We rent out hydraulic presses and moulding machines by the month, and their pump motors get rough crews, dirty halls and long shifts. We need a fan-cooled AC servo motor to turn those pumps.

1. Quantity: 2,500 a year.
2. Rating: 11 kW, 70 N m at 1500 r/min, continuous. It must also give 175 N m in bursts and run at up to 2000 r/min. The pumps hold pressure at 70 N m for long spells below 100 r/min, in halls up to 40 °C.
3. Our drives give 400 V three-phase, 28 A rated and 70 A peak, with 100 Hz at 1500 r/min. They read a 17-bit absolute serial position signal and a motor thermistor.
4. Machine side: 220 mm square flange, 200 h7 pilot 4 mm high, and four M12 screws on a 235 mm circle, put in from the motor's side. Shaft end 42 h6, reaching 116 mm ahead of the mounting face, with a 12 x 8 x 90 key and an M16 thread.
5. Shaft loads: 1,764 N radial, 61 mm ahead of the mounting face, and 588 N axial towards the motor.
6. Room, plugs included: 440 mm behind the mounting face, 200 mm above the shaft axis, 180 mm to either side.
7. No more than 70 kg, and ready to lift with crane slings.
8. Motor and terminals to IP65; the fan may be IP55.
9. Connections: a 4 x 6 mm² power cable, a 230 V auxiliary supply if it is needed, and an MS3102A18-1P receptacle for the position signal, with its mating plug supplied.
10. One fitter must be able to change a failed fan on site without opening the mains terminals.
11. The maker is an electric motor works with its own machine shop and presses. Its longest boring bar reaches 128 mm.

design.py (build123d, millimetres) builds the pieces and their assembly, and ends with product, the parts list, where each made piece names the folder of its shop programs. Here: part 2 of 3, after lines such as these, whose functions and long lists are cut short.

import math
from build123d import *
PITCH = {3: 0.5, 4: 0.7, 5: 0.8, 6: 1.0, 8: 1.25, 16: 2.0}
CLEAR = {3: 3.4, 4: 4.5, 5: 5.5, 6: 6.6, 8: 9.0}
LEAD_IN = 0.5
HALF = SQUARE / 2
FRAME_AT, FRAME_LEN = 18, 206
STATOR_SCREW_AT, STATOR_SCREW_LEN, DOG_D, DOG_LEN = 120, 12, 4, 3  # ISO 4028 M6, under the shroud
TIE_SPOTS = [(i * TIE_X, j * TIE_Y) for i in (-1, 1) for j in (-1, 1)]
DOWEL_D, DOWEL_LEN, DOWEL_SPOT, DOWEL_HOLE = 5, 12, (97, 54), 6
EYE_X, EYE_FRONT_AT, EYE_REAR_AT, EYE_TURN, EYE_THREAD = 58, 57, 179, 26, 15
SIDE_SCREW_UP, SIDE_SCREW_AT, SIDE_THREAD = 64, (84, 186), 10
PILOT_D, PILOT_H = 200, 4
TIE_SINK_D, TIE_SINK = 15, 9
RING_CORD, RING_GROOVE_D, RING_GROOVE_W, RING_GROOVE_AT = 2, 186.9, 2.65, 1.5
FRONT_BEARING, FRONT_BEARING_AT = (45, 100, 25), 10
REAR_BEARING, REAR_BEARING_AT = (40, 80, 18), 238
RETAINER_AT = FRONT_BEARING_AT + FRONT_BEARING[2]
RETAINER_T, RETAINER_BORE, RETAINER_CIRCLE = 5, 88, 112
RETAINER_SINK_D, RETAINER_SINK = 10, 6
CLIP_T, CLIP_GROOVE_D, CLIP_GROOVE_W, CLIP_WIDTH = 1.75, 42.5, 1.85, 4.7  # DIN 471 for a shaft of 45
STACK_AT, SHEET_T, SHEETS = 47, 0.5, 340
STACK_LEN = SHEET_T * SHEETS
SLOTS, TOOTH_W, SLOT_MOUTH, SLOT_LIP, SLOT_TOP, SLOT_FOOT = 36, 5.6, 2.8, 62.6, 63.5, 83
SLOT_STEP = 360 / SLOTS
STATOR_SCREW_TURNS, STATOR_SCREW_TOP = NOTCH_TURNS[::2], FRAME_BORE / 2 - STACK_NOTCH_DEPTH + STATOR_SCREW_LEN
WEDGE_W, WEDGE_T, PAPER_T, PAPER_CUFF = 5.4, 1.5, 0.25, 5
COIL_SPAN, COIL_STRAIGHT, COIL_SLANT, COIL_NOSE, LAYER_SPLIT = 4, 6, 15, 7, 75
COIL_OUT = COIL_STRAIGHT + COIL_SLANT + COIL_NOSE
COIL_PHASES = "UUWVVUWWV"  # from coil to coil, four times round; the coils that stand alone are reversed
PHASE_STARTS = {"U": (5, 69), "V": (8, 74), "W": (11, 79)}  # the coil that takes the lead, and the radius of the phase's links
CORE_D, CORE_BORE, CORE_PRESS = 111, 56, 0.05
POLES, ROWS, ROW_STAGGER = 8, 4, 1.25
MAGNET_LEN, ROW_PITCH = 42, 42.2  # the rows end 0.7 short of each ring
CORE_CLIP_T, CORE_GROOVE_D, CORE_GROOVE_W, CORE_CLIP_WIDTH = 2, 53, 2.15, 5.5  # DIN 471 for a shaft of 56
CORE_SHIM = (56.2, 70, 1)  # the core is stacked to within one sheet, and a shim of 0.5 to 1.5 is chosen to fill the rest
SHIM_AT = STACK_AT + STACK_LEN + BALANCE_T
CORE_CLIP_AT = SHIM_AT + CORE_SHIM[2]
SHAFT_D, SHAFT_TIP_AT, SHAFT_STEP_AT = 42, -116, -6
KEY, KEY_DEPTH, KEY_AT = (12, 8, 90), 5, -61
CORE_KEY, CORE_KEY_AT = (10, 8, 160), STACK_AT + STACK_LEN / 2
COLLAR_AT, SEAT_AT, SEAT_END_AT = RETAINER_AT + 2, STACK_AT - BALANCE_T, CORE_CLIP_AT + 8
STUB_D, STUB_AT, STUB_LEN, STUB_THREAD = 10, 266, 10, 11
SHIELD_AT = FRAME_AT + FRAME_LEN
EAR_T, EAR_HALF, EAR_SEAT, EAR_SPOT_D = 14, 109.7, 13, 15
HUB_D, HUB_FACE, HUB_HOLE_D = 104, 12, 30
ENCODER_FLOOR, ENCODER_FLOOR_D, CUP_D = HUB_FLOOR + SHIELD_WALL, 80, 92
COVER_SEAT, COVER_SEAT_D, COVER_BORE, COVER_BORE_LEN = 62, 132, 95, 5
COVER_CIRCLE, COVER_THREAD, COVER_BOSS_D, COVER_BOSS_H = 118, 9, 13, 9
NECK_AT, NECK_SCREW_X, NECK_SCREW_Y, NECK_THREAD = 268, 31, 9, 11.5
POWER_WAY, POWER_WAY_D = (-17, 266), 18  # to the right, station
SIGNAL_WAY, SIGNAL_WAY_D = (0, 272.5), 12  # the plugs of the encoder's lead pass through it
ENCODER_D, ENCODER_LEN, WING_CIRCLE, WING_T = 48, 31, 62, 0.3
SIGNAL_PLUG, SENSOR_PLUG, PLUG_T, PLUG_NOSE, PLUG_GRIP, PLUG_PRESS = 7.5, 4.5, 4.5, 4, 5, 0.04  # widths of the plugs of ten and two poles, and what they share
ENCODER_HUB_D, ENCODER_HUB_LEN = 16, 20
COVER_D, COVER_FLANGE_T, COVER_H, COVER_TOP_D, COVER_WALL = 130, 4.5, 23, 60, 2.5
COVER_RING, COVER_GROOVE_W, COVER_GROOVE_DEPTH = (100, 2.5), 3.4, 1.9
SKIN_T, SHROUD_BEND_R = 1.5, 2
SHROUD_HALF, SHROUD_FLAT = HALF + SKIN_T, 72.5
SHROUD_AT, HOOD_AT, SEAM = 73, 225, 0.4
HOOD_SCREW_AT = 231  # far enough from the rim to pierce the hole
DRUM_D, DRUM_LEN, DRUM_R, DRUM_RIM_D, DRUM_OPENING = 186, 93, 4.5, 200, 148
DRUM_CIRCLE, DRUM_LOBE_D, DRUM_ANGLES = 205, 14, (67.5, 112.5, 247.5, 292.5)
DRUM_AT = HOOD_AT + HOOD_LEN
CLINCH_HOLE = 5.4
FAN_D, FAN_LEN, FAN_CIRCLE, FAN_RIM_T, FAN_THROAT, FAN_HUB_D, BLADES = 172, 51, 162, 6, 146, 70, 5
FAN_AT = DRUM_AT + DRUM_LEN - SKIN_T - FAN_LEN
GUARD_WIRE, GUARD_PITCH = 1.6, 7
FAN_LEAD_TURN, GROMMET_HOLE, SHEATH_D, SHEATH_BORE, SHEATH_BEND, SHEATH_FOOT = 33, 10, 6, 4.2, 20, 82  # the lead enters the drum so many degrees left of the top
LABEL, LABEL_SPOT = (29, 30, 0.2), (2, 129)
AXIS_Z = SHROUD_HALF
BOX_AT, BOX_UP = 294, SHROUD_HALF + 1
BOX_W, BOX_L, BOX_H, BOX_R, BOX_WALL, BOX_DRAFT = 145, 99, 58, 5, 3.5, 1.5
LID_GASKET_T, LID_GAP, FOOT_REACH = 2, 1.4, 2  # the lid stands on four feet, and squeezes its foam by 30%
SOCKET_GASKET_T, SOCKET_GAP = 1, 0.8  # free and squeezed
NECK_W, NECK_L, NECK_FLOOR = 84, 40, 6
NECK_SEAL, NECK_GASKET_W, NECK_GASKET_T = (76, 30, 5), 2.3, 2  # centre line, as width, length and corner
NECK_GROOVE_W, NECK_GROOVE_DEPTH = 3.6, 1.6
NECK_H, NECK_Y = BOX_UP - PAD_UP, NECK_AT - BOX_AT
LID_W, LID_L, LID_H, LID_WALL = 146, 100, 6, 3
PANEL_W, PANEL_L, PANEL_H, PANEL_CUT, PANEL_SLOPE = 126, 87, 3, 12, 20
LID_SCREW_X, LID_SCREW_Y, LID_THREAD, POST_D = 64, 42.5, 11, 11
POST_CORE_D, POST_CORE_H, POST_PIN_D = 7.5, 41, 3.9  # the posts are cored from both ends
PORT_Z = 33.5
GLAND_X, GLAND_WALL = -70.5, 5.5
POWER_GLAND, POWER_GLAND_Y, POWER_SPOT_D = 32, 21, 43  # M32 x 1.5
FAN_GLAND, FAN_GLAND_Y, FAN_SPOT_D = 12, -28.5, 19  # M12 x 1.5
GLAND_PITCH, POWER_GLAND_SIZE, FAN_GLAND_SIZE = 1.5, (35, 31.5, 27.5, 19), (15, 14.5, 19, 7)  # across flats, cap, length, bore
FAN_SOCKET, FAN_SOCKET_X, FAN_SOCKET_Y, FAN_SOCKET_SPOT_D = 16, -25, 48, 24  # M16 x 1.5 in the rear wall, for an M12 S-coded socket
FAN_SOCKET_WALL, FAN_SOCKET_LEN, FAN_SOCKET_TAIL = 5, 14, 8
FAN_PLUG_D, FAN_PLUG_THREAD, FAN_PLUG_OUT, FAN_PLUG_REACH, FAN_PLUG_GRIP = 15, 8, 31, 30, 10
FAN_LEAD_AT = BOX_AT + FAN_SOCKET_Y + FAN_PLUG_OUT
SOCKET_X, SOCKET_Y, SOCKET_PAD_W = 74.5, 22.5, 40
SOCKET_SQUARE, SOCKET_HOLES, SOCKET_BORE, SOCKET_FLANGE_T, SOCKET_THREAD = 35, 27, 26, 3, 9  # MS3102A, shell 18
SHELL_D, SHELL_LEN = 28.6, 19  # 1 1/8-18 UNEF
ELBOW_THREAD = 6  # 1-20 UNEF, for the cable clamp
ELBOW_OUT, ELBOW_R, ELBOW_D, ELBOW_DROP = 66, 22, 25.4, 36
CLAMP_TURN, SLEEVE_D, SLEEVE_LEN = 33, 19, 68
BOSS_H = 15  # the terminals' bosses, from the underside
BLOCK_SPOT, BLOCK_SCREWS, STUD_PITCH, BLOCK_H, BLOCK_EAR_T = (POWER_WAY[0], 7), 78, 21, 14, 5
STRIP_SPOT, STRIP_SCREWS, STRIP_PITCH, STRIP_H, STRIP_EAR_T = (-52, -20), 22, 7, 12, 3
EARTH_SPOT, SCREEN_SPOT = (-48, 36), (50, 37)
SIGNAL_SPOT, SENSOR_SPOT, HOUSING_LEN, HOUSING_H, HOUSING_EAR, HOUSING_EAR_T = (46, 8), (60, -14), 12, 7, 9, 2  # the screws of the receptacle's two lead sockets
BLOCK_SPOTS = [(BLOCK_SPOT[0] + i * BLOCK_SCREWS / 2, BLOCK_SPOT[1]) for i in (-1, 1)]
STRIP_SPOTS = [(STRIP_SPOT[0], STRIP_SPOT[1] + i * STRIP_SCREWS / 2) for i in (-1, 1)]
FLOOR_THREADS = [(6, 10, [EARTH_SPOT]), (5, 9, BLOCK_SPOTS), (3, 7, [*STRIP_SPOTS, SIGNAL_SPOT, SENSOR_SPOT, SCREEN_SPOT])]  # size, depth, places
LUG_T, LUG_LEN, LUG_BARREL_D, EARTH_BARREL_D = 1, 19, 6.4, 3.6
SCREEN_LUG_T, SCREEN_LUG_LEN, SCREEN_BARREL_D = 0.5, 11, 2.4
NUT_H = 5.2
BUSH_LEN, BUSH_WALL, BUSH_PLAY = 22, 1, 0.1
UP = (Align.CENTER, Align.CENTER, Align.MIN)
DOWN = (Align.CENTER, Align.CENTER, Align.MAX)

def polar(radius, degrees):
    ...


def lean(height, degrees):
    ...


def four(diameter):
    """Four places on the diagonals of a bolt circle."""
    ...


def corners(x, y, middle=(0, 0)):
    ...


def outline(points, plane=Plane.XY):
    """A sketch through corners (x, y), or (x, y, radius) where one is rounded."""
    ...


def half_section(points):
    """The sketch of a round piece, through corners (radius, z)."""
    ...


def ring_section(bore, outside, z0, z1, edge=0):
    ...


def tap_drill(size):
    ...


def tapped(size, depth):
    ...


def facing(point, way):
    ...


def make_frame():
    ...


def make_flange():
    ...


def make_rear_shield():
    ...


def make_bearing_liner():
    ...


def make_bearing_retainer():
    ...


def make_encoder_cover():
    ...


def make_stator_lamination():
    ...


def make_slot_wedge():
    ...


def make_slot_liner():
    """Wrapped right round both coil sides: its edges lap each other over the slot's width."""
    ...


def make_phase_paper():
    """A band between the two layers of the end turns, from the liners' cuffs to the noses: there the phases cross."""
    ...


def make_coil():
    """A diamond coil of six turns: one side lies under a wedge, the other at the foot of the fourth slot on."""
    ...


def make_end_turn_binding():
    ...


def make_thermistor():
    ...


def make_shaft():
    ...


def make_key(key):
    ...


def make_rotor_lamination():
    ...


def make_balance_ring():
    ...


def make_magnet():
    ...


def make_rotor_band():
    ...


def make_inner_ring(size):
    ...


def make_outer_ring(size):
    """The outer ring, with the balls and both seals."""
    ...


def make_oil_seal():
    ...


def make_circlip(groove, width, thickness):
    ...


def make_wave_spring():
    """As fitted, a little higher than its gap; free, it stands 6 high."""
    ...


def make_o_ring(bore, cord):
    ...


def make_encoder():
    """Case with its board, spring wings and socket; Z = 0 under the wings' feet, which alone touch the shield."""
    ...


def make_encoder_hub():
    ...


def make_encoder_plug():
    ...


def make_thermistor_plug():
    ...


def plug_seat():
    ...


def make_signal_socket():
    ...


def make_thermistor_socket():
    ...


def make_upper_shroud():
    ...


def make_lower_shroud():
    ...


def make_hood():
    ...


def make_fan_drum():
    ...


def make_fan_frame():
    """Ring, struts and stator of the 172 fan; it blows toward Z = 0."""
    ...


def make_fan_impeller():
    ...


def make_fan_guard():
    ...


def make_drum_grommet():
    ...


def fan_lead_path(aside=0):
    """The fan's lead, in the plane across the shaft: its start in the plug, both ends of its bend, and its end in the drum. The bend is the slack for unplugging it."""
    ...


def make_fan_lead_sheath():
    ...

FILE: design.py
def make_fan_socket():
    """IEC 61076-2-111, M12 S-coded, female, with its own sealing ring; Z = 0 on the wall."""
    r, floor = FAN_SOCKET / 2, FAN_SOCKET_LEN - FAN_PLUG_THREAD
    with BuildPart() as socket:
        with BuildSketch():
            RegularPolygon(r + 1.5, 6, major_radius=False)
        extrude(amount=4)
        revolve(half_section([(0, -FAN_SOCKET_TAIL), (r - 0.8, -FAN_SOCKET_TAIL), (r, 0.8 - FAN_SOCKET_TAIL), (r, 0), (FAN_PLUG_D / 2, 0), (FAN_PLUG_D / 2, FAN_SOCKET_LEN), (6, FAN_SOCKET_LEN),
                              (6, floor), (4, floor), (4, FAN_SOCKET_LEN - 1), (0, FAN_SOCKET_LEN - 1)]), Axis.Z)
    return socket.part


def make_fan_plug():
    """The angled plug for it; Z = 0 on the wall, and the lead leaves toward +X."""
    r, nose, nut = FAN_PLUG_D / 2, FAN_SOCKET_LEN - FAN_PLUG_THREAD, FAN_SOCKET_LEN + 8
    with BuildPart() as plug:
        revolve(half_section([(4.1, nose), (6, nose), (6, FAN_SOCKET_LEN), (r + 0.5, FAN_SOCKET_LEN), (r + 0.5, nut), (r, nut), (r, FAN_PLUG_OUT + r, 3), (0, FAN_PLUG_OUT + r), (0, FAN_SOCKET_LEN), (4.1, FAN_SOCKET_LEN)]), Axis.Z)
        add(flutes(FAN_PLUG_D + 1, FAN_SOCKET_LEN + 1, nut - 1, 24), mode=Mode.SUBTRACT)
        with Locations(facing((0, 0, FAN_PLUG_OUT), (1, 0, 0))):
            Cone(r - 1, r - 2, FAN_PLUG_REACH, align=UP)
        with Locations(facing((FAN_PLUG_REACH, 0, FAN_PLUG_OUT), (1, 0, 0))):
            Cylinder(SHEATH_D / 2 - 0.03, FAN_PLUG_GRIP, align=DOWN, mode=Mode.SUBTRACT)
    return plug.part


def make_rating_label():
    with BuildPart() as label:
        with BuildSketch():
            RectangleRounded(LABEL[0], LABEL[1], 2)
        extrude(amount=LABEL[2])
    return label.part


def make_eyebolt():
    ring, wire, middle = 14, 4.4, 20
    with BuildPart() as eye:
        revolve(half_section([(0, -13), (3.4, -13), (4, -12.4), (4, 0), (12, 0), (12, 1.5), (10.5, 6.5, 1), (0, 6.5)]), Axis.Z)
        with Locations((0, 0, middle)):
            Torus(ring, wire, rotation=(0, 90, 0))
            Cylinder(ring + wire + 0.15, 1.6, rotation=(0, 90, 0))  # the forging's trimmed seam
            Cylinder(ring - wire + 0.5, 1.6, rotation=(0, 90, 0), mode=Mode.SUBTRACT)
        for side in (-1, 1):  # the ring's haunches run down onto the collar
            with Locations(facing((0, side * 6.4, 4), (0, side * 0.6, 0.8))):
                Cone(wire - 0.2, wire - 1, 11, align=UP)
    return eye.part


# Terminal box

def box_outside():
    with BuildPart() as outside:
        with BuildSketch(Plane.XY.offset(BOX_H)):
            RectangleRounded(BOX_W, BOX_L, BOX_R)
        extrude(amount=-BOX_H, taper=BOX_DRAFT)
        fillet(outside.edges().group_by(Axis.Z)[0], 2)
        with BuildSketch():
            with Locations((0, NECK_Y)):
                RectangleRounded(NECK_W, NECK_L, 5)
        extrude(amount=-NECK_H, taper=BOX_DRAFT)
        with BuildSketch(Plane.XY.offset(BOX_H)):  # the receptacle's pad
            with Locations((SOCKET_X + 1.2, SOCKET_Y)):
                RectangleRounded(7, SOCKET_PAD_W, 2.5, align=(Align.MAX, Align.CENTER))
        extrude(amount=PORT_Z - SOCKET_PAD_W / 2 - BOX_H, taper=1)
    return outside.part


def box_mouth(inset):
    """The room at the rim: inside the walls, the corner posts and the glands' thicker wall."""
    left, right, back = GLAND_X + GLAND_WALL - 1, BOX_W / 2 - inset, BOX_L / 2 - inset
    x, y, post, cove = LID_SCREW_X - POST_D / 2, LID_SCREW_Y - POST_D / 2, POST_D / 2, 2.2
    rear = [(right, y, cove), (x, y, post), (x, back, cove), (-x, back, cove), (-x, y, post - 2), (left, y, cove)]
    return rear + [(a, -b, r) for a, b, r in rear[::-1]]


def box_room():
    with BuildPart() as room:
        extrude(outline(box_mouth(BOX_WALL), Plane.XY.offset(BOX_H)), BOX_WALL - BOX_H, taper=1.2)
        fillet(room.edges().group_by(Axis.Z)[0], 0.8)
        with BuildSketch(Plane.XY.offset(BOX_WALL)):
            with Locations((0, NECK_Y)):
                RectangleRounded(NECK_W - 6, NECK_L - 6, 3)
        extrude(amount=NECK_FLOOR - NECK_H - BOX_WALL, taper=2.5)
        fillet(room.edges().group_by(Axis.Z)[0], 0.8)
        for size, _, spots in FLOOR_THREADS:
            with Locations(*[(x, y, BOX_WALL) for x, y in spots]):
                Cone(size + 0.6, size + 0.1, BOSS_H - BOX_WALL, align=UP, mode=Mode.SUBTRACT)
        with BuildSketch(Plane.XY.offset(BOX_WALL - 1)):  # the fan socket's thicker wall
            with Locations((FAN_SOCKET_X, FAN_SOCKET_Y - FAN_SOCKET_WALL - 0.5)):
                RectangleRounded(FAN_SOCKET_SPOT_D, 10, 2, align=(Align.CENTER, Align.MIN))
        extrude(amount=PORT_Z + FAN_SOCKET_SPOT_D / 2 + 1 - BOX_WALL, taper=1.2, mode=Mode.SUBTRACT)
    return room.part


def post_cores():
    with BuildPart() as cores:
        with Locations(*corners(LID_SCREW_X, LID_SCREW_Y)):
            Cone(POST_CORE_D / 2, POST_CORE_D / 2 - lean(POST_CORE_H, 1), POST_CORE_H, align=UP)
    return cores.part


def neck_holes():
    """(x, y, diameter) of the screw holes and cable ways, about the neck's middle."""
    return [*[(x, y, CLEAR[5]) for x, y in corners(NECK_SCREW_X, NECK_SCREW_Y)], *[(x, at - NECK_AT, d) for (x, at), d in ((POWER_WAY, POWER_WAY_D), (SIGNAL_WAY, SIGNAL_WAY_D))]]


def seal_line(offset):
    """Width, length and corner of the neck's seal, offset outward from its centre line."""
    return NECK_SEAL[0] + 2 * offset, NECK_SEAL[1] + 2 * offset, NECK_SEAL[2] + offset


def neck_groove():
    with BuildPart() as groove:
        for side, mode in ((1, Mode.ADD), (-1, Mode.SUBTRACT)):
            with BuildSketch(Plane((0, NECK_Y, -NECK_H))):
                RectangleRounded(*seal_line(side * (NECK_GROOVE_W / 2 + 0.1)))
            extrude(amount=NECK_GROOVE_DEPTH, taper=side * 7, mode=mode)
    return groove.part


def box_casting():
    with BuildPart() as casting:
        add(box_outside())
        add(box_room(), mode=Mode.SUBTRACT)
        add(post_cores(), mode=Mode.SUBTRACT)
        add(neck_groove(), mode=Mode.SUBTRACT)
        with Locations(*[(x, y, BOX_H) for x, y in corners(LID_SCREW_X, LID_SCREW_Y)]):
            Cone(POST_PIN_D / 2 - 0.4, POST_PIN_D / 2, LID_THREAD + 1, align=DOWN, mode=Mode.SUBTRACT)
        for size, depth, spots in FLOOR_THREADS[:2]:  # the larger bosses are cored for their drills
            with Locations(*[(x, y, BOSS_H) for x, y in spots]):
                Cone(tap_drill(size) / 2 - 0.5, tap_drill(size) / 2 - 0.15, depth + 1, align=DOWN, mode=Mode.SUBTRACT)
        for x, y, diameter in neck_holes():
            with Locations((x, y + NECK_Y, -NECK_H)):
                Cone(diameter / 2, diameter / 2 + 0.3, NECK_FLOOR, align=UP, mode=Mode.SUBTRACT)
    return casting.part


def make_terminal_box():
    with BuildPart() as box:
        add(box_casting())
        with Locations(*[(x, y, BOX_H) for x, y in corners(LID_SCREW_X, LID_SCREW_Y)]):
            add(tapped(5, LID_THREAD), mode=Mode.SUBTRACT)
        for size, depth, spots in FLOOR_THREADS:
            with Locations(*[(x, y, BOSS_H) for x, y in spots]):
                add(tapped(size, depth), mode=Mode.SUBTRACT)
        with Locations(facing((FAN_SOCKET_X, FAN_SOCKET_Y, PORT_Z), (0, 1, 0))):
            Cylinder(FAN_SOCKET_SPOT_D / 2, 5, align=UP, mode=Mode.SUBTRACT)
            Cylinder(FAN_SOCKET / 2, FAN_SOCKET_TAIL, align=DOWN, mode=Mode.SUBTRACT)
        for y, thread, spot in ((POWER_GLAND_Y, POWER_GLAND, POWER_SPOT_D), (FAN_GLAND_Y, FAN_GLAND, FAN_SPOT_D)):
            with Locations(facing((GLAND_X, y, PORT_Z), (-1, 0, 0))):
                Cylinder(spot / 2, 5, align=UP, mode=Mode.SUBTRACT)
                Cylinder(thread / 2, GLAND_WALL + 4, align=DOWN, mode=Mode.SUBTRACT)
        with Locations(Plane((SOCKET_X, SOCKET_Y, PORT_Z), x_dir=(0, 1, 0), z_dir=(1, 0, 0))):
            Box(2 * SOCKET_PAD_W, 2 * SOCKET_PAD_W, 5, align=UP, mode=Mode.SUBTRACT)
            Cylinder(SOCKET_BORE / 2, 12, align=DOWN, mode=Mode.SUBTRACT)
            with GridLocations(SOCKET_HOLES, SOCKET_HOLES, 2, 2):
                add(tapped(3, SOCKET_THREAD), mode=Mode.SUBTRACT)
    return box.part


def panel_outline(inset):
    w, l, cut = PANEL_W / 2 - inset, PANEL_L / 2 - inset, PANEL_CUT - 0.6 * inset
    rear = [(w, l - cut, 4), (w - cut, l, 4), (cut - w, l, 4), (-w, l - cut, 4)]
    return rear + [(-x, -y, r) for x, y, r in rear]


def lid_outside():
    with BuildPart() as outside:
        with BuildSketch():
            RectangleRounded(LID_W, LID_L, BOX_R)
        extrude(amount=LID_H, taper=2)
        fillet(outside.edges().group_by(Axis.Z)[-1], 1.2)
        extrude(outline(panel_outline(0), Plane.XY.offset(LID_H)), PANEL_H, taper=PANEL_SLOPE)
        fillet(outside.edges().group_by(Axis.Z)[-1], 1)
        fillet(outside.faces().filter_by(Plane.XY).sort_by(Axis.Z)[1].inner_wires()[0].edges(), 0.6)
    return outside.part


def lid_room():
    with BuildPart() as room:
        extrude(outline(panel_outline(LID_WALL - lean(LID_H - LID_WALL, PANEL_SLOPE))), LID_H - LID_WALL + PANEL_H, taper=PANEL_SLOPE)
        fillet(room.edges().group_by(Axis.Z)[-1], 0.8)
    return room.part


def make_lid():
    with BuildPart() as lid:
        add(lid_outside())
        add(lid_room(), mode=Mode.SUBTRACT)
        with BuildSketch(Plane.XY.reverse()):  # the feet
            RectangleRounded(BOX_W, BOX_L, BOX_R)
            Rectangle(2 * (LID_SCREW_X - FOOT_REACH), LID_L, mode=Mode.SUBTRACT)
            Rectangle(LID_W, 2 * (LID_SCREW_Y - FOOT_REACH), mode=Mode.SUBTRACT)
        extrude(amount=LID_GAP, taper=4)
        with Locations(*[(x, y, LID_H) for x, y in corners(LID_SCREW_X, LID_SCREW_Y)]):
            Cone(CLEAR[5] / 2 + 0.4, CLEAR[5] / 2, LID_H + LID_GAP, align=DOWN, mode=Mode.SUBTRACT)
    return lid.part


def lid_gasket_outline():
    """It passes inside the lid's feet and screws."""
    x, y, w, l = LID_SCREW_X - 3, LID_SCREW_Y - 3, BOX_W / 2, BOX_L / 2
    rear = [(w, y, 1), (x, y, 3), (x, l, 1), (-x, l, 1), (-x, y, 3), (-w, y, 1)]
    return rear + [(-a, -b, r) for a, b, r in rear]


def make_lid_gasket():
    with BuildPart() as gasket:
        with BuildSketch():
            add(outline(lid_gasket_outline()))
            add(outline(box_mouth(BOX_WALL + 0.5)), mode=Mode.SUBTRACT)
        extrude(amount=LID_GASKET_T)
    return gasket.part


def make_neck_gasket():
    with BuildPart() as gasket:
        with BuildSketch():
            RectangleRounded(*seal_line(NECK_GASKET_W / 2))
            RectangleRounded(*seal_line(-NECK_GASKET_W / 2), mode=Mode.SUBTRACT)
        extrude(amount=NECK_GASKET_T)
    return gasket.part


def socket_plate(bore):
    with BuildSketch() as plate:
        RectangleRounded(SOCKET_SQUARE, SOCKET_SQUARE, 3)
        Circle(bore / 2, mode=Mode.SUBTRACT)
        with GridLocations(SOCKET_HOLES, SOCKET_HOLES, 2, 2):
            Circle(3.2 / 2, mode=Mode.SUBTRACT)
    return plate.sketch


def make_receptacle_gasket():
    with BuildPart() as gasket:
        extrude(socket_plate(SOCKET_BORE), SOCKET_GASKET_T)
    return gasket.part


def make_receptacle():
    """MS3102A18-1P, with ten pins."""
    top = SOCKET_FLANGE_T + SHELL_LEN
    with BuildPart() as socket:
        extrude(socket_plate(SOCKET_BORE - 2), SOCKET_FLANGE_T)
        revolve(half_section([(0, -9), (SOCKET_BORE / 2 - 0.3, -9), (SOCKET_BORE / 2 - 0.3, SOCKET_FLANGE_T), (SHELL_D / 2 - 1, SOCKET_FLANGE_T), (SHELL_D / 2 - 1, 7), (SHELL_D / 2, 7.5), (SHELL_D / 2, top), (12, top), (12, 8), (0, 8)]), Axis.Z)
        with Locations((0, 0, -12)):
            for radius, count in ((2.8, 2), (8, 8)):
                with PolarLocations(radius, count):
                    Cylinder(0.8, 27, align=UP)
    return socket.part


def flutes(diameter, z0, z1, count):
    """The grooves of a straight knurl."""
    with BuildPart() as grooves:
        with BuildSketch(Plane.XY.offset(z0)):
            with PolarLocations(diameter / 2, count):
                RegularPolygon(0.45, 4)
        extrude(amount=z1 - z0)
    return grooves.part


def make_elbow_plug():
    """MS3108B18-1S; Z = 0 under the receptacle's flange, and the cable leaves toward -Y."""
    top, bend = SOCKET_FLANGE_T + SHELL_LEN, ELBOW_OUT - ELBOW_R
    with BuildPart() as plug:
        revolve(half_section([(SHELL_D / 2, 9), (15.5, 9), (16, 9.5), (16, 12.5), (16.7, 13), (16.7, 29), (15.5, 30.5), (14, 30.5), (14, 32), (15.2, 32.5), (15.2, 42), (ELBOW_D / 2, 43.5),
                              (ELBOW_D / 2, bend), (0, bend), (0, 15.2), (11.9, 15.2), (11.9, top), (SHELL_D / 2, top)]), Axis.Z)
        add(flutes(33.4, 13, 24.5, 60), mode=Mode.SUBTRACT)
        add(flutes(30.4, 35.5, 42.5, 60), mode=Mode.SUBTRACT)
        with BuildSketch(Plane.XY.offset(bend)):
            Circle(ELBOW_D / 2)
            SlotOverall(ELBOW_D + 1.6, 7, rotation=90)  # the raised band along the shell's parting
        revolve(axis=Axis((0, -ELBOW_R, bend), (1, 0, 0)), revolution_arc=90)
        with Locations(facing((0, -ELBOW_R, ELBOW_OUT), (0, -1, 0))):
            Cylinder(ELBOW_D / 2, ELBOW_DROP - ELBOW_R, align=UP)
    return plug.part


def make_cable_clamp():
    """MS3057-10A: nut, saddles and two screws; Z = 0 at the elbow's end, and runs along the cable."""
    with BuildPart() as clamp:
        revolve(half_section([(ELBOW_D / 2, -ELBOW_THREAD), (15.5, -ELBOW_THREAD), (16.5, -5), (16.5, 10), (13.5, 13), (11.5, 17), (11.5, 27), (SLEEVE_D / 2, 27), (SLEEVE_D / 2, 0), (ELBOW_D / 2, 0)]), Axis.Z)
        add(flutes(33, -3, 7, 48), mode=Mode.SUBTRACT)
        with Locations((0, 0, 23)):
            Box(13, 32, 8)
            with GridLocations(0, 25, 1, 2):
                with Locations((-3, 0, 0)):
                    Cylinder(1.75, 22, rotation=(0, 90, 0))
                with Locations((8, 0, 0)):
                    Cylinder(3.3, 3, rotation=(0, 90, 0))
        Cylinder(SLEEVE_D / 2, 30, align=UP, mode=Mode.SUBTRACT)
    return clamp.part


def make_cable_sleeve():
    with BuildPart() as sleeve:
        revolve(half_section([(7, 0), (SLEEVE_D / 2, 0), (SLEEVE_D / 2, SLEEVE_LEN, 1), (7, SLEEVE_LEN)]), Axis.Z)
    return sleeve.part


def make_gland(thread, flats, cap, length, bore):
    """A brass cable gland with its own sealing ring; a disc blanks it until it has a cable. Z = 0 on the wall."""
    neck, nut = cap / 2 - 1.2, 0.42 * length
    ridges = [p for k in range(int((nut - 4) / GLAND_PITCH)) for p in ((neck - 0.8, 4 + k * GLAND_PITCH), (neck, 4 + (k + 0.5) * GLAND_PITCH))]
    with BuildPart() as gland:
        for across, z0, z1 in ((flats, 0, 4), (cap + 0.8, 0.58 * length, 0.76 * length)):
            with BuildSketch(Plane.XY.offset(z0)):
                RegularPolygon(across / 2, 6, major_radius=False)
                Circle(0.565 * across, mode=Mode.INTERSECT)
            extrude(amount=z1 - z0)
        revolve(half_section([(0, -7), (thread / 2 - 0.8, -7), (thread / 2, -6.2), (thread / 2, 0), (neck - 0.8, 0), *ridges, (neck - 0.8, nut), (cap / 2, nut), (cap / 2, length, 0.17 * cap), (0, length)]), Axis.Z)
        with Locations((0, 0, length)):
            Cylinder(bore / 2, 4, align=DOWN, mode=Mode.SUBTRACT)
        with Locations((0, 0, -7)):
            Cylinder(bore / 2, length + 1, align=UP, mode=Mode.SUBTRACT)
    return gland.part


def make_terminal_block():
    with BuildPart() as block:
        with BuildSketch():
            SlotOverall(BLOCK_SCREWS + 12, 14)
        extrude(amount=BLOCK_EAR_T)
        Box(3 * STUD_PITCH + 2, 24, BLOCK_H, align=UP)
        with Locations((0, 0, BLOCK_H)):
            with GridLocations(STUD_PITCH, 0, 2, 1):
                Box(2, 24, 14, align=UP)
            with GridLocations(STUD_PITCH, 0, 3, 1):
                Cylinder(6 / 2, 17, align=UP)
        with GridLocations(BLOCK_SCREWS, 0, 2, 1):
            Hole(CLEAR[5] / 2)
    return block.part

def make_terminal_strip():
    with BuildPart() as strip:
        with BuildSketch():
            SlotOverall(STRIP_SCREWS + 7, 9, rotation=90)
        extrude(amount=STRIP_EAR_T)
        Box(14, 2 * STRIP_PITCH + 1, STRIP_H, align=UP)
        with Locations((0, 0, STRIP_H)), GridLocations(7, STRIP_PITCH, 2, 2):
            Cylinder(2.2, 2, align=DOWN, mode=Mode.SUBTRACT)
        with GridLocations(0, STRIP_SCREWS, 1, 2):
            Hole(CLEAR[3] / 2)
    return strip.part


def make_ring_lug(barrel):
    """DIN 46234, for an M6 stud; its barrel points to +X."""
    with BuildPart() as lug:
        with BuildSketch():
            Circle(5.5)
            Rectangle(LUG_LEN - 4, 0.6 * barrel, align=(Align.MIN, Align.CENTER))
            Circle(6.5 / 2, mode=Mode.SUBTRACT)
        extrude(amount=LUG_T)
        with Locations(facing((LUG_LEN, 0, barrel / 2 + 0.1), (1, 0, 0))):
            Cylinder(barrel / 2, 9, align=DOWN)
    return lug.part


def make_screen_lug():
    """DIN 46234, for an M3 screw; its barrel points to +X."""
    with BuildPart() as lug:
        with BuildSketch():
            Circle(3)
            Rectangle(SCREEN_LUG_LEN - 2, 0.6 * SCREEN_BARREL_D, align=(Align.MIN, Align.CENTER))
            Circle(3.2 / 2, mode=Mode.SUBTRACT)
        extrude(amount=SCREEN_LUG_T)
        with Locations(facing((SCREEN_LUG_LEN, 0, SCREEN_BARREL_D / 2 + 0.1), (1, 0, 0))):
            Cylinder(SCREEN_BARREL_D / 2, 5, align=DOWN)
    return lug.part


def make_lead_bush(hole):
    """A flanged bush that lines a cable way through the box's floor and the shield."""
    r = (hole - BUSH_PLAY) / 2
    with BuildPart() as bush:
        revolve(half_section([(r - BUSH_WALL, -BUSH_LEN), (r - 0.3, -BUSH_LEN), (r, 1 - BUSH_LEN), (r, 0), (r + 1.3, 0), (r + 1.3, 1.5), (r - BUSH_WALL, 1.5, 1)]), Axis.Z)
    return bush.part


# Standard fasteners

def shank(size, length):
    tip = min(0.12 * size, 0.6)
    return [(0, -length), (size / 2 - tip, -length), (size / 2, tip - length), (size / 2, 0)]


def make_cap_screw(size, length):
    """ISO 4762."""
    head, key = {3: (5.5, 2.5), 4: (7, 3), 5: (8.5, 4), 6: (10, 5), 8: (13, 6)}[size]
    with BuildPart() as screw:
        revolve(half_section([*shank(size, length), (head / 2, 0), (head / 2, 0.9 * size), (head / 2 - 0.1 * size, size), (0, size)]), Axis.Z)
        with BuildSketch(Plane.XY.offset(size)):
            RegularPolygon(key / 2, 6, major_radius=False)
        extrude(amount=-0.55 * size, mode=Mode.SUBTRACT)
    return screw.part


def make_pan_screw(size, length):
    """ISO 7045."""
    head, height = {3: (5.6, 2.4), 4: (8, 3.1), 5: (9.5, 3.7)}[size]
    with BuildPart() as screw:
        revolve(half_section([*shank(size, length), (head / 2, 0), (head / 2, 0.8 * height, 0.4 * height), (0.2 * head, height), (0, height)]), Axis.Z)
        for turn in (0, 90):
            extrude(Rot(0, 0, turn) * outline([(-0.5 * size, height), (-0.15 * size, 0.3 * height), (0.15 * size, 0.3 * height), (0.5 * size, height)], Plane.XZ), 0.09 * size, both=True, mode=Mode.SUBTRACT)
    return screw.part


def make_stator_screw():
    """ISO 4028, M6, with a dog point; Z = 0 on its top."""
    r, dog, foot = 6 / 2, DOG_D / 2, DOG_LEN - STATOR_SCREW_LEN
    with BuildPart() as screw:
        revolve(half_section([*shank(DOG_D, STATOR_SCREW_LEN)[:3], (dog, foot), (r - LEAD_IN, foot), (r, foot + LEAD_IN), (r, 0), (0, 0)]), Axis.Z)
        with BuildSketch():
            RegularPolygon(3 / 2, 6, major_radius=False)
        extrude(amount=-3.5, mode=Mode.SUBTRACT)
    return screw.part


# Washers, as bore, outside and thickness: ISO 7089, ribbed safety washers and DIN 6798 A serrated washers as pressed flat, and a sealing washer
WASHER = {6: (6.4, 12, 1.6)}
SAFETY_WASHER = {4: (4.3, 7, 0.5), 6: (6.4, 10, 0.7), 8: (8.4, 13, 0.8)}
LOCK_WASHER = {3: (3.2, 6, 0.4), 6: (6.4, 11, 0.7)}
BONDED_SEAL = (5.7, 9, 1)
SIDE_SCREW_LEN, CAPTIVE_WASHER = 10, (3.5, 7.6, 0.9)  # the spring washer is put on before the thread is rolled


def make_washer(sizes):
    with BuildPart() as washer:
        revolve(ring_section(*sizes[:2], 0, sizes[2]), Axis.Z)
    return washer.part


def make_shroud_screw():
    """A pan head on a captive spring washer, as pressed flat; Z = 0 under the washer."""
    with BuildPart() as screw:
        add(make_washer(CAPTIVE_WASHER))
        with Locations((0, 0, CAPTIVE_WASHER[2])):
            add(make_pan_screw(4, SIDE_SCREW_LEN))
    return screw.part


def make_lock_washer(size):
    bore, outside, thickness = LOCK_WASHER[size]
    with BuildPart() as washer:
        with BuildSketch():
            Circle(outside / 2)
            Circle(bore / 2, mode=Mode.SUBTRACT)
            with PolarLocations(outside / 2, 12):
                Rectangle(outside / 5, 0.6 * thickness, mode=Mode.SUBTRACT)
        extrude(amount=thickness)
    return washer.part


def make_nut():
    """ISO 4032, M6."""
    with BuildPart() as nut:
        with BuildSketch():
            RegularPolygon(5, 6, major_radius=False)
        extrude(amount=NUT_H)
        revolve(half_section([(3, 0), (5, 0), (5.8, 0.6), (5.8, NUT_H - 0.6), (5, NUT_H), (3, NUT_H)]), Axis.Z, mode=Mode.INTERSECT)
    return nut.part


def make_clinch_nut():
    with BuildPart() as nut:
        revolve(half_section([(2, -0.9), (CLINCH_HOLE / 2, -0.9), (CLINCH_HOLE / 2, 0), (3.95, 0), (3.95, 2), (2, 2)]), Axis.Z)
    return nut.part


def make_dowel():
    r = DOWEL_D / 2
    with BuildPart() as pin:
        revolve(half_section([(0, 0), (r - 0.4, 0), (r, 0.4), (r, DOWEL_LEN - 0.4), (r - 0.4, DOWEL_LEN), (0, DOWEL_LEN)]), Axis.Z)
    return pin.part


# Places

def at(station, x=0, y=0):
    """On the shaft's axis, or x to the left and y above it; Z points to the rear."""
    return Location(Plane((-x, station, AXIS_Z + y), x_dir=(-1, 0, 0), z_dir=(0, 1, 0)))


def in_box(x, y, z):
    return Location((x, BOX_AT + y, AXIS_Z + BOX_UP + z))


def on_side(x, y, station):
    return facing((x, station, AXIS_Z + y), (x, 0, 0))


def turned(degrees):
    return Rot(0, 0, degrees)


FLIP = Rot(0, 180, 0)

if __name__ == "__main__":
    stator_sheet, rotor_sheet, coil, paper, wedge, magnet = make_stator_lamination(), make_rotor_lamination(), make_coil(), make_slot_liner(), make_slot_wedge(), make_magnet()
    binding, balance_ring, spigot_ring, dowel, eyebolt = make_end_turn_binding(), make_balance_ring(), make_o_ring(RING_GROOVE_D, RING_CORD), make_dowel(), make_eyebolt()
    tie_screw, retainer_screw, side_screw, neck_screw, socket_screw = make_cap_screw(8, 25), make_cap_screw(5, 40), make_shroud_screw(), make_cap_screw(5, 16), make_cap_screw(3, 10)
    cover_screw, wing_screw, drum_screw, fan_screw, lid_screw = make_cap_screw(4, 12), make_cap_screw(3, 6), make_pan_screw(4, 6), make_pan_screw(4, 10), make_pan_screw(5, 16)
    block_screw, strip_screw, washer, nut, lug, clinch_nut = make_pan_screw(5, 12), make_pan_screw(3, 8), make_washer(WASHER[6]), make_nut(), make_ring_lug(LUG_BARREL_D), make_clinch_nut()
    tie_washer, stud_washer, bonded_seal, socket_washer = make_washer(SAFETY_WASHER[8]), make_washer(SAFETY_WASHER[6]), make_washer(BONDED_SEAL), make_lock_washer(3)
    phase_paper, encoder_plug, stator_screw = make_phase_paper(), make_encoder_plug(), make_stator_screw()

    stack_mid, stack_end = STACK_AT + STACK_LEN / 2, STACK_AT + STACK_LEN
    slot_turns = [k * SLOT_STEP for k in range(SLOTS)]
    magnet_spots = [(pole * 360 / POLES + row * ROW_STAGGER, stack_mid + (row - (ROWS - 1) / 2) * ROW_PITCH - MAGNET_LEN / 2) for row in range(ROWS) for pole in range(POLES)]
    groove_mid = RING_GROOVE_AT + RING_GROOVE_W / 2
    encoder_at, cover_at = SHIELD_AT + ENCODER_FLOOR, SHIELD_AT + COVER_SEAT
    side_spots = [(x, y, station) for station in (*SIDE_SCREW_AT, HOOD_SCREW_AT) for x, y in corners(SHROUD_HALF, SIDE_SCREW_UP)]
    drum_spots = [polar(DRUM_CIRCLE / 2, a) for a in DRUM_ANGLES]
    left, right = Rot(0, -90, 0) * turned(90), Location(Plane((0, 0, 0), x_dir=(0, 1, 0), z_dir=(1, 0, 0)))
    socket = in_box(SOCKET_X + SOCKET_GAP, SOCKET_Y, PORT_Z) * right
    elbow_end = in_box(SOCKET_X + SOCKET_GAP + ELBOW_OUT, SOCKET_Y, PORT_Z - ELBOW_DROP) * Rot(180, 0, 0)
    studs = [in_box(BLOCK_SPOT[0] + k * STUD_PITCH, BLOCK_SPOT[1], BOSS_H + BLOCK_H) for k in (-1, 0, 1)]
    earth = in_box(*EARTH_SPOT, BOSS_H)
    risers = [(POWER_WAY[0] + k * 5, POWER_WAY[1]) for k in (-1, 0, 1)]  # the phase leads rise side by side, and each lug points at its lead
    lugs = [stud * turned(math.degrees(math.atan2(y - stud.position.Y, x - stud.position.X))) for stud, (x, y) in zip(studs, risers)]
    nut_seats = [stud * Pos(0, 0, LUG_T + WASHER[6][2]) for stud in studs]
    supply_seats = [seat * Pos(0, 0, NUT_H) for seat in nut_seats]  # the supply's lugs go here, under the second nuts
    tie_seats = [at(TIE_SINK, x, y) * FLIP for x, y in TIE_SPOTS] + [at(SHIELD_AT + EAR_SEAT, x, y) for x, y in TIE_SPOTS]
    retainer_seats = [at(RETAINER_SINK - PILOT_H, x, y) * FLIP for x, y in four(RETAINER_CIRCLE)]
    socket_seats = [socket * Pos(x, y, SOCKET_FLANGE_T) for x, y in corners(SOCKET_HOLES / 2, SOCKET_HOLES / 2)]
    key_seat = Rot(90, 0, 0)
    signal_socket, sensor_socket, screen = in_box(*SIGNAL_SPOT, BOSS_H), in_box(*SENSOR_SPOT, BOSS_H), in_box(*SCREEN_SPOT, BOSS_H) * turned(-90)
    fan_socket, fan_entry = at(BOX_AT + FAN_SOCKET_Y, -FAN_SOCKET_X, BOX_UP + PORT_Z), at(FAN_LEAD_AT) * turned(90 - FAN_LEAD_TURN)

    assembly = Compound(children=[
        at(FRAME_AT) * make_frame(),  # Frame-1
        at(0) * make_flange(),  # Flange-1
        at(SHIELD_AT) * make_rear_shield(),  # Rear shield-1
        at(SHIELD_AT + HUB_FACE) * make_bearing_liner(),  # Bearing liner-1
        at(RETAINER_AT) * make_bearing_retainer(),  # Bearing retainer-1
        *[at(station, *DOWEL_SPOT) * dowel for station in (FRAME_AT + DOWEL_HOLE - DOWEL_LEN, SHIELD_AT - DOWEL_HOLE)],  # Dowel
        *[at(station) * spigot_ring for station in (FRAME_AT + groove_mid, SHIELD_AT - groove_mid)],  # Spigot O-ring
        *[seat * tie_washer for seat in tie_seats],  # Shield lock washer
        *[seat * Pos(0, 0, SAFETY_WASHER[8][2]) * tie_screw for seat in tie_seats],  # Shield screw
        *[seat * bonded_seal for seat in retainer_seats],  # Retainer screw washer
        *[seat * Pos(0, 0, BONDED_SEAL[2]) * retainer_screw for seat in retainer_seats],  # Retainer screw
        at(-PILOT_H) * make_oil_seal(),  # Oil seal-1
        at(FRONT_BEARING_AT) * make_outer_ring(FRONT_BEARING),  # Front bearing outer ring-1
        at(FRONT_BEARING_AT) * make_inner_ring(FRONT_BEARING),  # Front bearing inner ring-1
        at(REAR_BEARING_AT) * make_outer_ring(REAR_BEARING),  # Rear bearing outer ring-1
        at(REAR_BEARING_AT) * make_inner_ring(REAR_BEARING),  # Rear bearing inner ring-1
        at(REAR_BEARING_AT + REAR_BEARING[2]) * make_wave_spring(),  # Wave spring-1
        at(FRONT_BEARING_AT - CLIP_T) * make_circlip(CLIP_GROOVE_D, CLIP_WIDTH, CLIP_T),  # Circlip-1

        *[at(STACK_AT + k * SHEET_T) * stator_sheet for k in range(SHEETS)],  # Stator lamination
        *[at(STACK_AT - PAPER_CUFF) * turned(a) * paper for a in slot_turns],  # Slot liner
        *[at(stack_mid) * turned(a) * coil for a in slot_turns],  # Coil
        *[at(STACK_AT - PAPER_CUFF) * turned(a) * Pos(SLOT_TOP + WEDGE_T / 2, 0, 0) * wedge for a in slot_turns],  # Slot wedge
        *[place * phase_paper for place in (at(STACK_AT - PAPER_CUFF) * FLIP, at(stack_end + PAPER_CUFF))],  # Phase paper
        *[at(stack_mid + way * (STACK_LEN / 2 + COIL_STRAIGHT + COIL_SLANT - 4)) * binding for way in (-1, 1)],  # End turn binding
        at(stack_end + COIL_OUT) * turned(90) * Pos(LAYER_SPLIT, 0, 0) * make_thermistor(),  # Thermistor-1
        *[at(STATOR_SCREW_AT) * turned(a) * facing((STATOR_SCREW_TOP, 0, 0), (1, 0, 0)) * stator_screw for a in STATOR_SCREW_TURNS],  # Stator set screw

        at(0) * make_shaft(),  # Shaft-1
        at(KEY_AT, 0, KEY_DEPTH - SHAFT_D / 2) * key_seat * make_key(KEY),  # Shaft key-1
        at(CORE_KEY_AT, 0, KEY_DEPTH - CORE_BORE / 2) * key_seat * make_key(CORE_KEY),  # Core key-1
        *[at(station) * balance_ring for station in (SEAT_AT, stack_end)],  # Balance ring
        *[at(STACK_AT + k * SHEET_T) * rotor_sheet for k in range(SHEETS)],  # Rotor lamination
        *[at(station) * turned(a) * magnet for a, station in magnet_spots],  # Magnet
        at(STACK_AT) * make_rotor_band(),  # Rotor band-1
        at(SHIM_AT) * make_washer(CORE_SHIM),  # Core shim-1
        at(CORE_CLIP_AT) * make_circlip(CORE_GROOVE_D, CORE_CLIP_WIDTH, CORE_CLIP_T),  # Core circlip-1

        at(encoder_at) * make_encoder(),  # Encoder-1
        at(STUB_AT) * make_encoder_hub(),  # Encoder hub-1
        at(STUB_AT + ENCODER_HUB_LEN) * make_washer(SAFETY_WASHER[4]),  # Encoder lock washer-1
        at(STUB_AT + ENCODER_HUB_LEN + SAFETY_WASHER[4][2]) * make_cap_screw(4, 20),  # Encoder centre screw-1
        *[at(encoder_at + WING_T, side * WING_CIRCLE / 2) * wing_screw for side in (-1, 1)],  # Wing screw
        Pos(0, SIGNAL_WAY[1], AXIS_Z + ENCODER_D / 2) * encoder_plug,  # Encoder plug-1
        at(cover_at) * make_encoder_cover(),  # Encoder cover-1
        at(cover_at + COVER_GROOVE_DEPTH / 2) * make_o_ring(*COVER_RING),  # Cover O-ring-1
        *[at(cover_at + COVER_FLANGE_T, x, y) * cover_screw for x, y in four(COVER_CIRCLE)],  # Cover screw

        at(SHROUD_AT) * make_upper_shroud(),  # Upper shroud-1
        at(SHROUD_AT) * turned(180) * make_lower_shroud(),  # Lower shroud-1
        at(HOOD_AT) * make_hood(),  # Hood-1
        *[on_side(*spot) * side_screw for spot in side_spots],  # Shroud screw
        *[at(DRUM_AT - SKIN_T, x, y) * FLIP * clinch_nut for x, y in drum_spots],  # Clinch nut
        at(DRUM_AT) * make_fan_drum(),  # Fan drum-1
        *[at(DRUM_AT + SKIN_T, x, y) * drum_screw for x, y in drum_spots],  # Drum screw
        at(FAN_AT) * make_fan_frame(),  # Fan frame-1
        at(FAN_AT) * make_fan_impeller(),  # Fan impeller-1
        at(DRUM_AT + DRUM_LEN) * make_fan_guard(),  # Fan guard-1
        *[at(DRUM_AT + DRUM_LEN + GUARD_WIRE, x, y) * fan_screw for x, y in four(FAN_CIRCLE)],  # Fan screw
        fan_entry * facing((DRUM_D / 2, 0, 0), (-1, 0, 0)) * make_drum_grommet(),  # Drum grommet-1
        at(FAN_LEAD_AT) * make_fan_lead_sheath(),  # Fan lead sheath-1
        fan_socket * make_fan_plug(),  # Fan plug-1
        Pos(EYE_X, EYE_FRONT_AT, AXIS_Z + HALF) * turned(-EYE_TURN) * eyebolt,  # Eyebolt-1
        Pos(-EYE_X, EYE_REAR_AT, AXIS_Z + SHROUD_HALF) * turned(-EYE_TURN) * eyebolt,  # Eyebolt-2
        Pos(*LABEL_SPOT, AXIS_Z + SHROUD_HALF) * make_rating_label(),  # Rating label-1

        in_box(0, 0, 0) * make_terminal_box(),  # Terminal box-1
        in_box(0, NECK_Y, -NECK_H) * make_neck_gasket(),  # Neck gasket-1
        *[in_box(x, y, NECK_FLOOR - NECK_H) * neck_screw for x, y in corners(NECK_SCREW_X, NECK_SCREW_Y, (0, NECK_Y))],  # Box screw
        fan_socket * make_fan_socket(),  # Fan socket-1
        signal_socket * make_signal_socket(),  # Signal socket-1
        sensor_socket * make_thermistor_socket(),  # Thermistor socket-1
        *[place * Pos(0, 0, HOUSING_EAR_T) * strip_screw for place in (signal_socket, sensor_socket)],  # Socket screw
        signal_socket * plug_seat().location * encoder_plug,  # Encoder plug-2
        sensor_socket * plug_seat().location * make_thermistor_plug(),  # Thermistor plug-1
        screen * make_screen_lug(),  # Screen lug-1
        screen * Pos(0, 0, SCREEN_LUG_T) * socket_washer,  # Screen washer-1
        screen * Pos(0, 0, SCREEN_LUG_T + LOCK_WASHER[3][2]) * make_pan_screw(3, 6),  # Screen screw-1
        in_box(*BLOCK_SPOT, BOSS_H) * make_terminal_block(),  # Terminal block-1
        *[in_box(x, y, BOSS_H + BLOCK_EAR_T) * block_screw for x, y in BLOCK_SPOTS],  # Block screw
        in_box(*STRIP_SPOT, BOSS_H) * make_terminal_strip(),  # Terminal strip-1
        *[in_box(x, y, BOSS_H + STRIP_EAR_T) * strip_screw for x, y in STRIP_SPOTS],  # Strip screw
        *[place * lug for place in lugs],  # Ring lug
        *[place * Pos(0, 0, LUG_T) * washer for place in lugs],  # Terminal washer
        *[seat * nut for seat in nut_seats],  # Terminal nut
        *[seat * washer for seat in supply_seats],  # Terminal washer
        *[seat * Pos(0, 0, WASHER[6][2]) * stud_washer for seat in supply_seats],  # Terminal lock washer
        *[seat * Pos(0, 0, WASHER[6][2] + SAFETY_WASHER[6][2]) * nut for seat in supply_seats],  # Terminal nut
        earth * make_ring_lug(EARTH_BARREL_D),  # Earth lug-1
        earth * Pos(0, 0, LUG_T) * make_lock_washer(6),  # Earth lock washer-1
        earth * Pos(0, 0, LUG_T + LOCK_WASHER[6][2]) * make_cap_screw(6, 10),  # Earth screw-1
        in_box(POWER_WAY[0], POWER_WAY[1] - BOX_AT, NECK_FLOOR - NECK_H) * make_lead_bush(POWER_WAY_D),  # Power lead bush-1
        in_box(SIGNAL_WAY[0], SIGNAL_WAY[1] - BOX_AT, NECK_FLOOR - NECK_H) * make_lead_bush(SIGNAL_WAY_D),  # Signal lead bush-1
        in_box(GLAND_X, POWER_GLAND_Y, PORT_Z) * left * make_gland(POWER_GLAND, *POWER_GLAND_SIZE),  # Power gland-1
        in_box(GLAND_X, FAN_GLAND_Y, PORT_Z) * left * make_gland(FAN_GLAND, *FAN_GLAND_SIZE),  # Fan gland-1
        in_box(SOCKET_X, SOCKET_Y, PORT_Z) * right * make_receptacle_gasket(),  # Receptacle gasket-1
        socket * make_receptacle(),  # Receptacle-1
        *[seat * socket_washer for seat in socket_seats],  # Receptacle washer
        *[seat * Pos(0, 0, LOCK_WASHER[3][2]) * socket_screw for seat in socket_seats],  # Receptacle screw
        socket * make_elbow_plug(),  # Elbow plug-1
        elbow_end * turned(CLAMP_TURN) * make_cable_clamp(),  # Cable clamp-1
        elbow_end * make_cable_sleeve(),  # Cable sleeve-1
        in_box(0, 0, BOX_H) * make_lid_gasket(),  # Lid gasket-1
        in_box(0, 0, BOX_H + LID_GAP) * make_lid(),  # Lid-1
        *[in_box(x, y, BOX_H + LID_GAP + LID_H) * turned(20) * lid_screw for x, y in corners(LID_SCREW_X, LID_SCREW_Y)],  # Lid screw
    ])

    def copies(name, count, first=1):
        return [f"{name}-{k}" for k in range(first, first + count)]

    def made(folder, material, finish):
        return {"folder": folder, "material": material, "finish": finish}

    def unit(name, material, finish, grams, **more):
        return {"bought": name, "material": material, "finish": finish, "grams": grams, **more}

    def thread(male, size, pitch, z0, z1, x=0, y=0):
        return {"male": male, "d": size, "pitch": pitch, "from": [x, y, z0], "to": [x, y, z1]}

    def put(names, way, travel):
        return {"put": [names] if isinstance(names, str) else names, "from": list(way), "travel": travel}

    def wound(name):
        return {"put": [name], "in_place": "wound"}

    FRONT, REAR, TOP, BELOW, LEFT, RIGHT = (0, -1, 0), (0, 1, 0), (0, 0, 1), (0, 0, -1), (-1, 0, 0), (1, 0, 0)
    BLACK, ZINC, OLIVE = "#17181b paint", "zinc steel", "#2b302b paint"
    stator_sheets, rotor_sheets = copies("Stator lamination", SHEETS), copies("Rotor lamination", SHEETS)
    coils, papers, wedges, magnets = copies("Coil", SLOTS), copies("Slot liner", SLOTS), copies("Slot wedge", SLOTS), copies("Magnet", POLES * ROWS)
    front_bearing, rear_bearing = "deep groove ball bearing 6309-2RS C3, 45 x 100 x 25", "deep groove ball bearing 6208-2RS C3, 40 x 80 x 18"
    encoder = "absolute encoder 17 bit, serial, 5 V 0.1 A, 48 mm, with spring wings"
    fan = "axial fan 172 x 51 with external rotor motor, 230 V 30 W 2800 r/min, IP55, thermally protected"

    def side_steps(first, count):
        """Screws of the shroud or the hood; the first two of each four are on the left."""
        return [put([f"Shroud screw-{k}" for k in range(first, first + count) if ((k - 1) % 4 < 2) == (way == LEFT)], way, 20) for way in (LEFT, RIGHT)]

    def lead(d, finish, through):
        return {"d": d, "finish": finish, "through": [["stator", [round(v, 2) for v in p], [round(v, 4) for v in way]] for p, way in through]}

    def cable(d, finish, *corners):
        """A lead through corners, each rounded to a little over three diameters."""
        points = [Vector(c) for c in corners]
        ways = [(b - a).normalized() for a, b in zip(points, points[1:])]
        through = [(points[0], ways[0])]
        for corner, before, after in zip(points[1:], ways, ways[1:]):
            reach = lean(3.25 * d, before.get_angle(after) / 2)
            through += [(corner - before * reach, before), (corner + after * reach, after)]
        return lead(d, finish, [*through, (points[-1], ways[-1])])

    def link(start, end):
        """A sleeved wire that arches over the rear end turns from coil to coil; its ends are (radius, degrees)."""
        through = []
        for share, lift, slope in ((0, 0, 0.3), (0.5, 1.5, 0), (1, 0, -0.3)):
            radius, angle = (a + share * (b - a) for a, b in zip(start, end))
            (across, up), (x, z) = polar(radius, angle), polar(1, angle + math.copysign(90, end[1] - start[1]))
            through.append((spot(-across, nose_at + lift, up), Vector(-x, slope, z).normalized()))
        return lead(2.4, "#e3d7a8 plastic", through)

    def spot(x, station, up):
        return x, station, AXIS_Z + up

    nose_at, floor, lug_ends = stack_end + COIL_OUT, AXIS_Z + BOX_UP, [(place * Pos(LUG_LEN, 0, LUG_BARREL_D / 2)).position for place in lugs]
    poles = [in_box(STRIP_SPOT[0] + 7, STRIP_SPOT[1] + side * STRIP_PITCH / 2, BOSS_H + STRIP_H / 2).position for side in (-1, 1)]
    pins = (socket * Pos(0, 0, -12)).position
    earth_end = (earth * Pos(LUG_LEN, 0, EARTH_BARREL_D / 2)).position
    phase_leads, coil_links, star, sensor_leads, fan_leads, socket_leads = [], [], [], [], [], []
    for (x, station), (phase, (first, radius)), end, colour in zip(risers, PHASE_STARTS.items(), lug_ends, ("red", "white", "blue")):
        series = [(radius, k * SLOT_STEP) for k in range(first, first - SLOTS, -1) if COIL_PHASES[k % len(COIL_PHASES)] == phase]
        coil_links += [link(a, b) for a, b in zip(series, series[1:])]
        star.append(series[-1])
        across, up = polar(*series[0])
        turn = [spot(-across, station, up), spot(x, station, 72)] if abs(x + across) > 10 else [spot(x, station, up)]
        phase_leads.append(cable(4.5, f"{colour} rubber", spot(-across, nose_at, up), *turn, (x, station, end.Z), end))
    coil_links += [link(a, b) for a, b in zip(star, star[1:])]
    # The signal leads end in plugs by the right wall, clear of the studs; the sockets' leads are soldered to the receptacle on the bench
    signal_in, sensor_in = [(place * plug_seat().location * Pos(0, 0, PLUG_NOSE + PLUG_GRIP)).position for place in (signal_socket, sensor_socket)]
    signal_out, sensor_out = [(place * Pos(-HOUSING_EAR, HOUSING_LEN / 2, HOUSING_H / 2)).position for place in (signal_socket, sensor_socket)]
    for side, angle in ((-1, 90), (1, 135)):
        x, station, pin, pole = POWER_WAY[0] + side, POWER_WAY[1] - 5.5 + 0.7 * side, (socket * Pos(*polar(8, angle), -12)).position, Vector(-0.8 * side, 0, 0)
        end, start = sensor_in + pole, sensor_out - pole
        sensor_leads.append(cable(1.2, "blue plastic", spot(side * 0.7, nose_at + 2, LAYER_SPLIT), spot(side * 0.7, station, LAYER_SPLIT), spot(x, station, 81), (x, station, end.Z - side), (end.X, station, end.Z), end))
        socket_leads.append(cable(1.2, "blue plastic", start, start + Vector(0, 5, 0), (start.X, start.Y + 14, pin.Z), (start.X, pin.Y, pin.Z), pin))
    encoder_lead = cable(5, "grey plastic", spot(*SIGNAL_WAY, ENCODER_D / 2 + PLUG_NOSE + PLUG_GRIP), (*SIGNAL_WAY, signal_in.Z), (signal_in.X, SIGNAL_WAY[1], signal_in.Z), signal_in)
    socket_leads.append(cable(3, "grey plastic", signal_out, signal_out + Vector(0, 13, 0), pins - Vector(11, 0, 0), pins))
    pin, end = (socket * Pos(*polar(8, 270), -12)).position, (screen * Pos(SCREEN_LUG_LEN, 0, SCREEN_BARREL_D / 2)).position
    socket_leads.append(cable(1.2, "green plastic", pin, (end.X + 4, pin.Y, pin.Z), (end.X, end.Y - 6, end.Z), end))
    # The fan's cores run in their sheath to the plug; the socket's leads lie low, under the terminal block
    inward, tail = Vector(*polar(-1, 90 - FAN_LEAD_TURN)), (fan_socket * Pos(0, 0, -FAN_SOCKET_TAIL)).position
    for (aside, behind), colour in zip(((0.95, -0.55), (-0.95, -0.55), (0, 1.1)), ("brown", "blue", "green")):
        path = fan_lead_path(aside)
        path[-1] += inward * (SHEATH_FOOT - FAN_THROAT / 2 - 2.5)
        fan_leads.append(lead(1.8, f"{colour} plastic", [(spot(-p.X, FAN_LEAD_AT + behind, p.Y), (-way.X, 0, way.Y)) for p, way in zip(path, (Vector(1, 0), Vector(1, 0), inward, inward))]))
    for side, pole, colour in zip((1, -1), poles, ("brown", "blue")):
        start, low = tail + Vector(2.5 * side, 0, -1.5), floor + (BOX_WALL + BOSS_H) / 2
        fan_leads.append(cable(1.8, f"{colour} plastic", start, start - Vector(0, 9, 0), (start.X, start.Y - 9, low), (start.X, pole.Y + 12, low), (pole.X + 8, pole.Y, pole.Z), pole))
    start = tail + Vector(0, 0, 2.5)

    fan_leads.append(cable(1.8, "green plastic", start, start - Vector(0, 7, 0), start + Vector(14, -7, 0), (start.X + 14, earth_end.Y, earth_end.Z), earth_end))

    product = {
        "name": "Fan-cooled AC servo motor, 11 kW, 220 flange",
        "yearly": 2500,
        "pieces": {
            "Frame": made("frame", "aluminium 6063-T6", BLACK),
            "Flange": made("flange", "cast iron", BLACK),
            "Rear shield": made("rear_shield", "aluminium A356", "aluminium"),
            "Bearing liner": made("bearing_liner", "steel C45", "steel"),
            "Bearing retainer": made("bearing_retainer", "mild steel S235", "steel"),
            "Shaft": made("shaft", "steel C45", "steel"),
            "Stator lamination": made("stator_lamination", "electrical steel M400-50A", "steel"),
            "Rotor lamination": made("rotor_lamination", "electrical steel M400-50A", "steel"),
            "Balance ring": made("balance_ring", "aluminium 6061-T6", "aluminium"),
            "Slot wedge": made("slot_wedge", "GPO-3 laminate", "#a8874f plastic"),  # glass polyester, class F
            "Upper shroud": made("upper_shroud", "steel DC01", BLACK),
            "Lower shroud": made("lower_shroud", "steel DC01", BLACK),
            "Hood": made("hood", "steel DC01", BLACK),
            "Fan drum": made("fan_drum", "steel DC01", BLACK),
            "Encoder cover": made("encoder_cover", "aluminium A380", "aluminium"),
            "Terminal box": made("terminal_box", "aluminium A380", BLACK),
            "Lid": made("lid", "aluminium A380", BLACK),
            "Lid gasket": made("lid_gasket", "foam", "black rubber"),
            "Neck gasket": made("neck_gasket", "rubber NBR", "black rubber"),
            "Rating label": made("rating_label", "PET", "white plastic"),
            "Coil": unit("enamelled copper wire 6 x 1.0, class F, 6 turns wound in place", "copper", "copper", 128),
            "Slot liner": unit("slot liner with layer separator, creased aramid laminate 0.25, class F", "aramid paper", "#e8e2cf plastic", 3),
            "Phase paper": unit("phase insulation, aramid laminate strip 16 x 0.25, class F", "aramid paper", "#e8e2cf plastic", 2, flexible=True),
            "End turn binding": unit("glass binding tape 10 x 0.25", "glass cloth", "#e3d7a8 plastic", 5),
            "Thermistor": unit("PTC thermistor 150 C, DIN 44081, double insulated", "epoxy", "black plastic", 0.1),
            "Magnet": unit("NdFeB arc magnet N38UH, 42 x 41 x 4.5", "NdFeB", "nickel", 48),
            "Rotor band": unit("glass fibre banding tape with epoxy, 0.25", "glass cloth", "#c9b66b plastic", 60),
            "Front bearing outer ring": unit(front_bearing, "bearing steel 100Cr6", "steel", 590),
            "Front bearing inner ring": unit(front_bearing, "bearing steel 100Cr6", "steel", 250),
            "Rear bearing outer ring": unit(rear_bearing, "bearing steel 100Cr6", "steel", 260),
            "Rear bearing inner ring": unit(rear_bearing, "bearing steel 100Cr6", "steel", 110),
            "Wave spring": unit("wave spring washer 69 x 79 x 0.76, free height 6, 250 N at 3", "spring steel", "blackened steel", 7, flexible=True),
            "Circlip": unit("circlip DIN 471 45 x 1.75", "spring steel", "blackened steel", 8, flexible=True),
            "Core circlip": unit("circlip DIN 471 56 x 2", "spring steel", "blackened steel", 12, flexible=True),
            "Core shim": unit("shim ring DIN 988 56 x 70 x 1", "steel", "steel", 11),
            "Shield lock washer": unit("ribbed safety washer M8, 8.4 x 13 x 0.8", "spring steel", "blackened steel", 0.5),
            "Encoder lock washer": unit("ribbed safety washer M4, 4.3 x 7 x 0.5", "spring steel", "blackened steel", 0.1),
            "Terminal lock washer": unit("ribbed safety washer M6, 6.4 x 10 x 0.7", "spring steel", ZINC, 0.3),
            "Retainer screw washer": unit("bonded sealing washer M5, 5.7 x 9 x 1, with an NBR lip", "steel", ZINC, 0.3),
            "Receptacle washer": unit("serrated lock washer DIN 6798 A M3", "spring steel", "blackened steel", 0.05),
            "Screen washer": unit("serrated lock washer DIN 6798 A M3", "spring steel", "blackened steel", 0.05),
            "Oil seal": unit("shaft seal 44 x 62 x 8, form A of DIN 3760", "rubber NBR", "black rubber", 20),
            "Spigot O-ring": {"bought": "ORING 185x2"},  # drawn as fitted, stretched by 1% onto the floor of its groove
            "Cover O-ring": {"bought": "ORING 100x2.5"},
            "Shaft key": unit("parallel key DIN 6885 A 12 x 8 x 90", "steel C45", "steel", 66),
            "Core key": unit("parallel key DIN 6885 A 10 x 8 x 160", "steel C45", "steel", 99),
            "Encoder": unit(encoder, "aluminium", "dark grey plastic", 85),
            "Encoder hub": unit(encoder, "stainless steel 303", "steel", 24),
            "Encoder plug": unit("keyed crimp plug, 10 poles in two rows, 1.25 pitch", "PA6", "white plastic", 0.4),
            "Signal socket": unit("keyed wire-to-wire socket with a mounting ear, 10 poles in two rows, 1.25 pitch", "PA6", "white plastic", 1),
            "Thermistor plug": unit("keyed crimp plug, 2 poles", "PA6", "white plastic", 0.2),
            "Thermistor socket": unit("keyed wire-to-wire socket with a mounting ear, 2 poles", "PA6", "white plastic", 0.7),
            "Screen lug": unit("crimp ring lug DIN 46234 3-0.5", "copper", "tin", 0.3),
            "Fan frame": unit(fan, "aluminium A380", "black paint", 640, threads=[thread(False, 4, PITCH[4], FAN_LEN, FAN_LEN - FAN_RIM_T, x, y) for x, y in four(FAN_CIRCLE)]),
            "Fan impeller": unit(fan, "steel", "black paint", 360),
            "Fan guard": unit("wire finger guard for a 172 fan", "steel", "chrome", 55),
            "Drum grommet": unit("grommet 10 x 6 x 1.5", "rubber EPDM", "black rubber", 0.5),
            "Fan lead sheath": unit("sheath of the fan's cable, 3 x 0.5 mm2, 6 across", "PVC", "black plastic", 3),
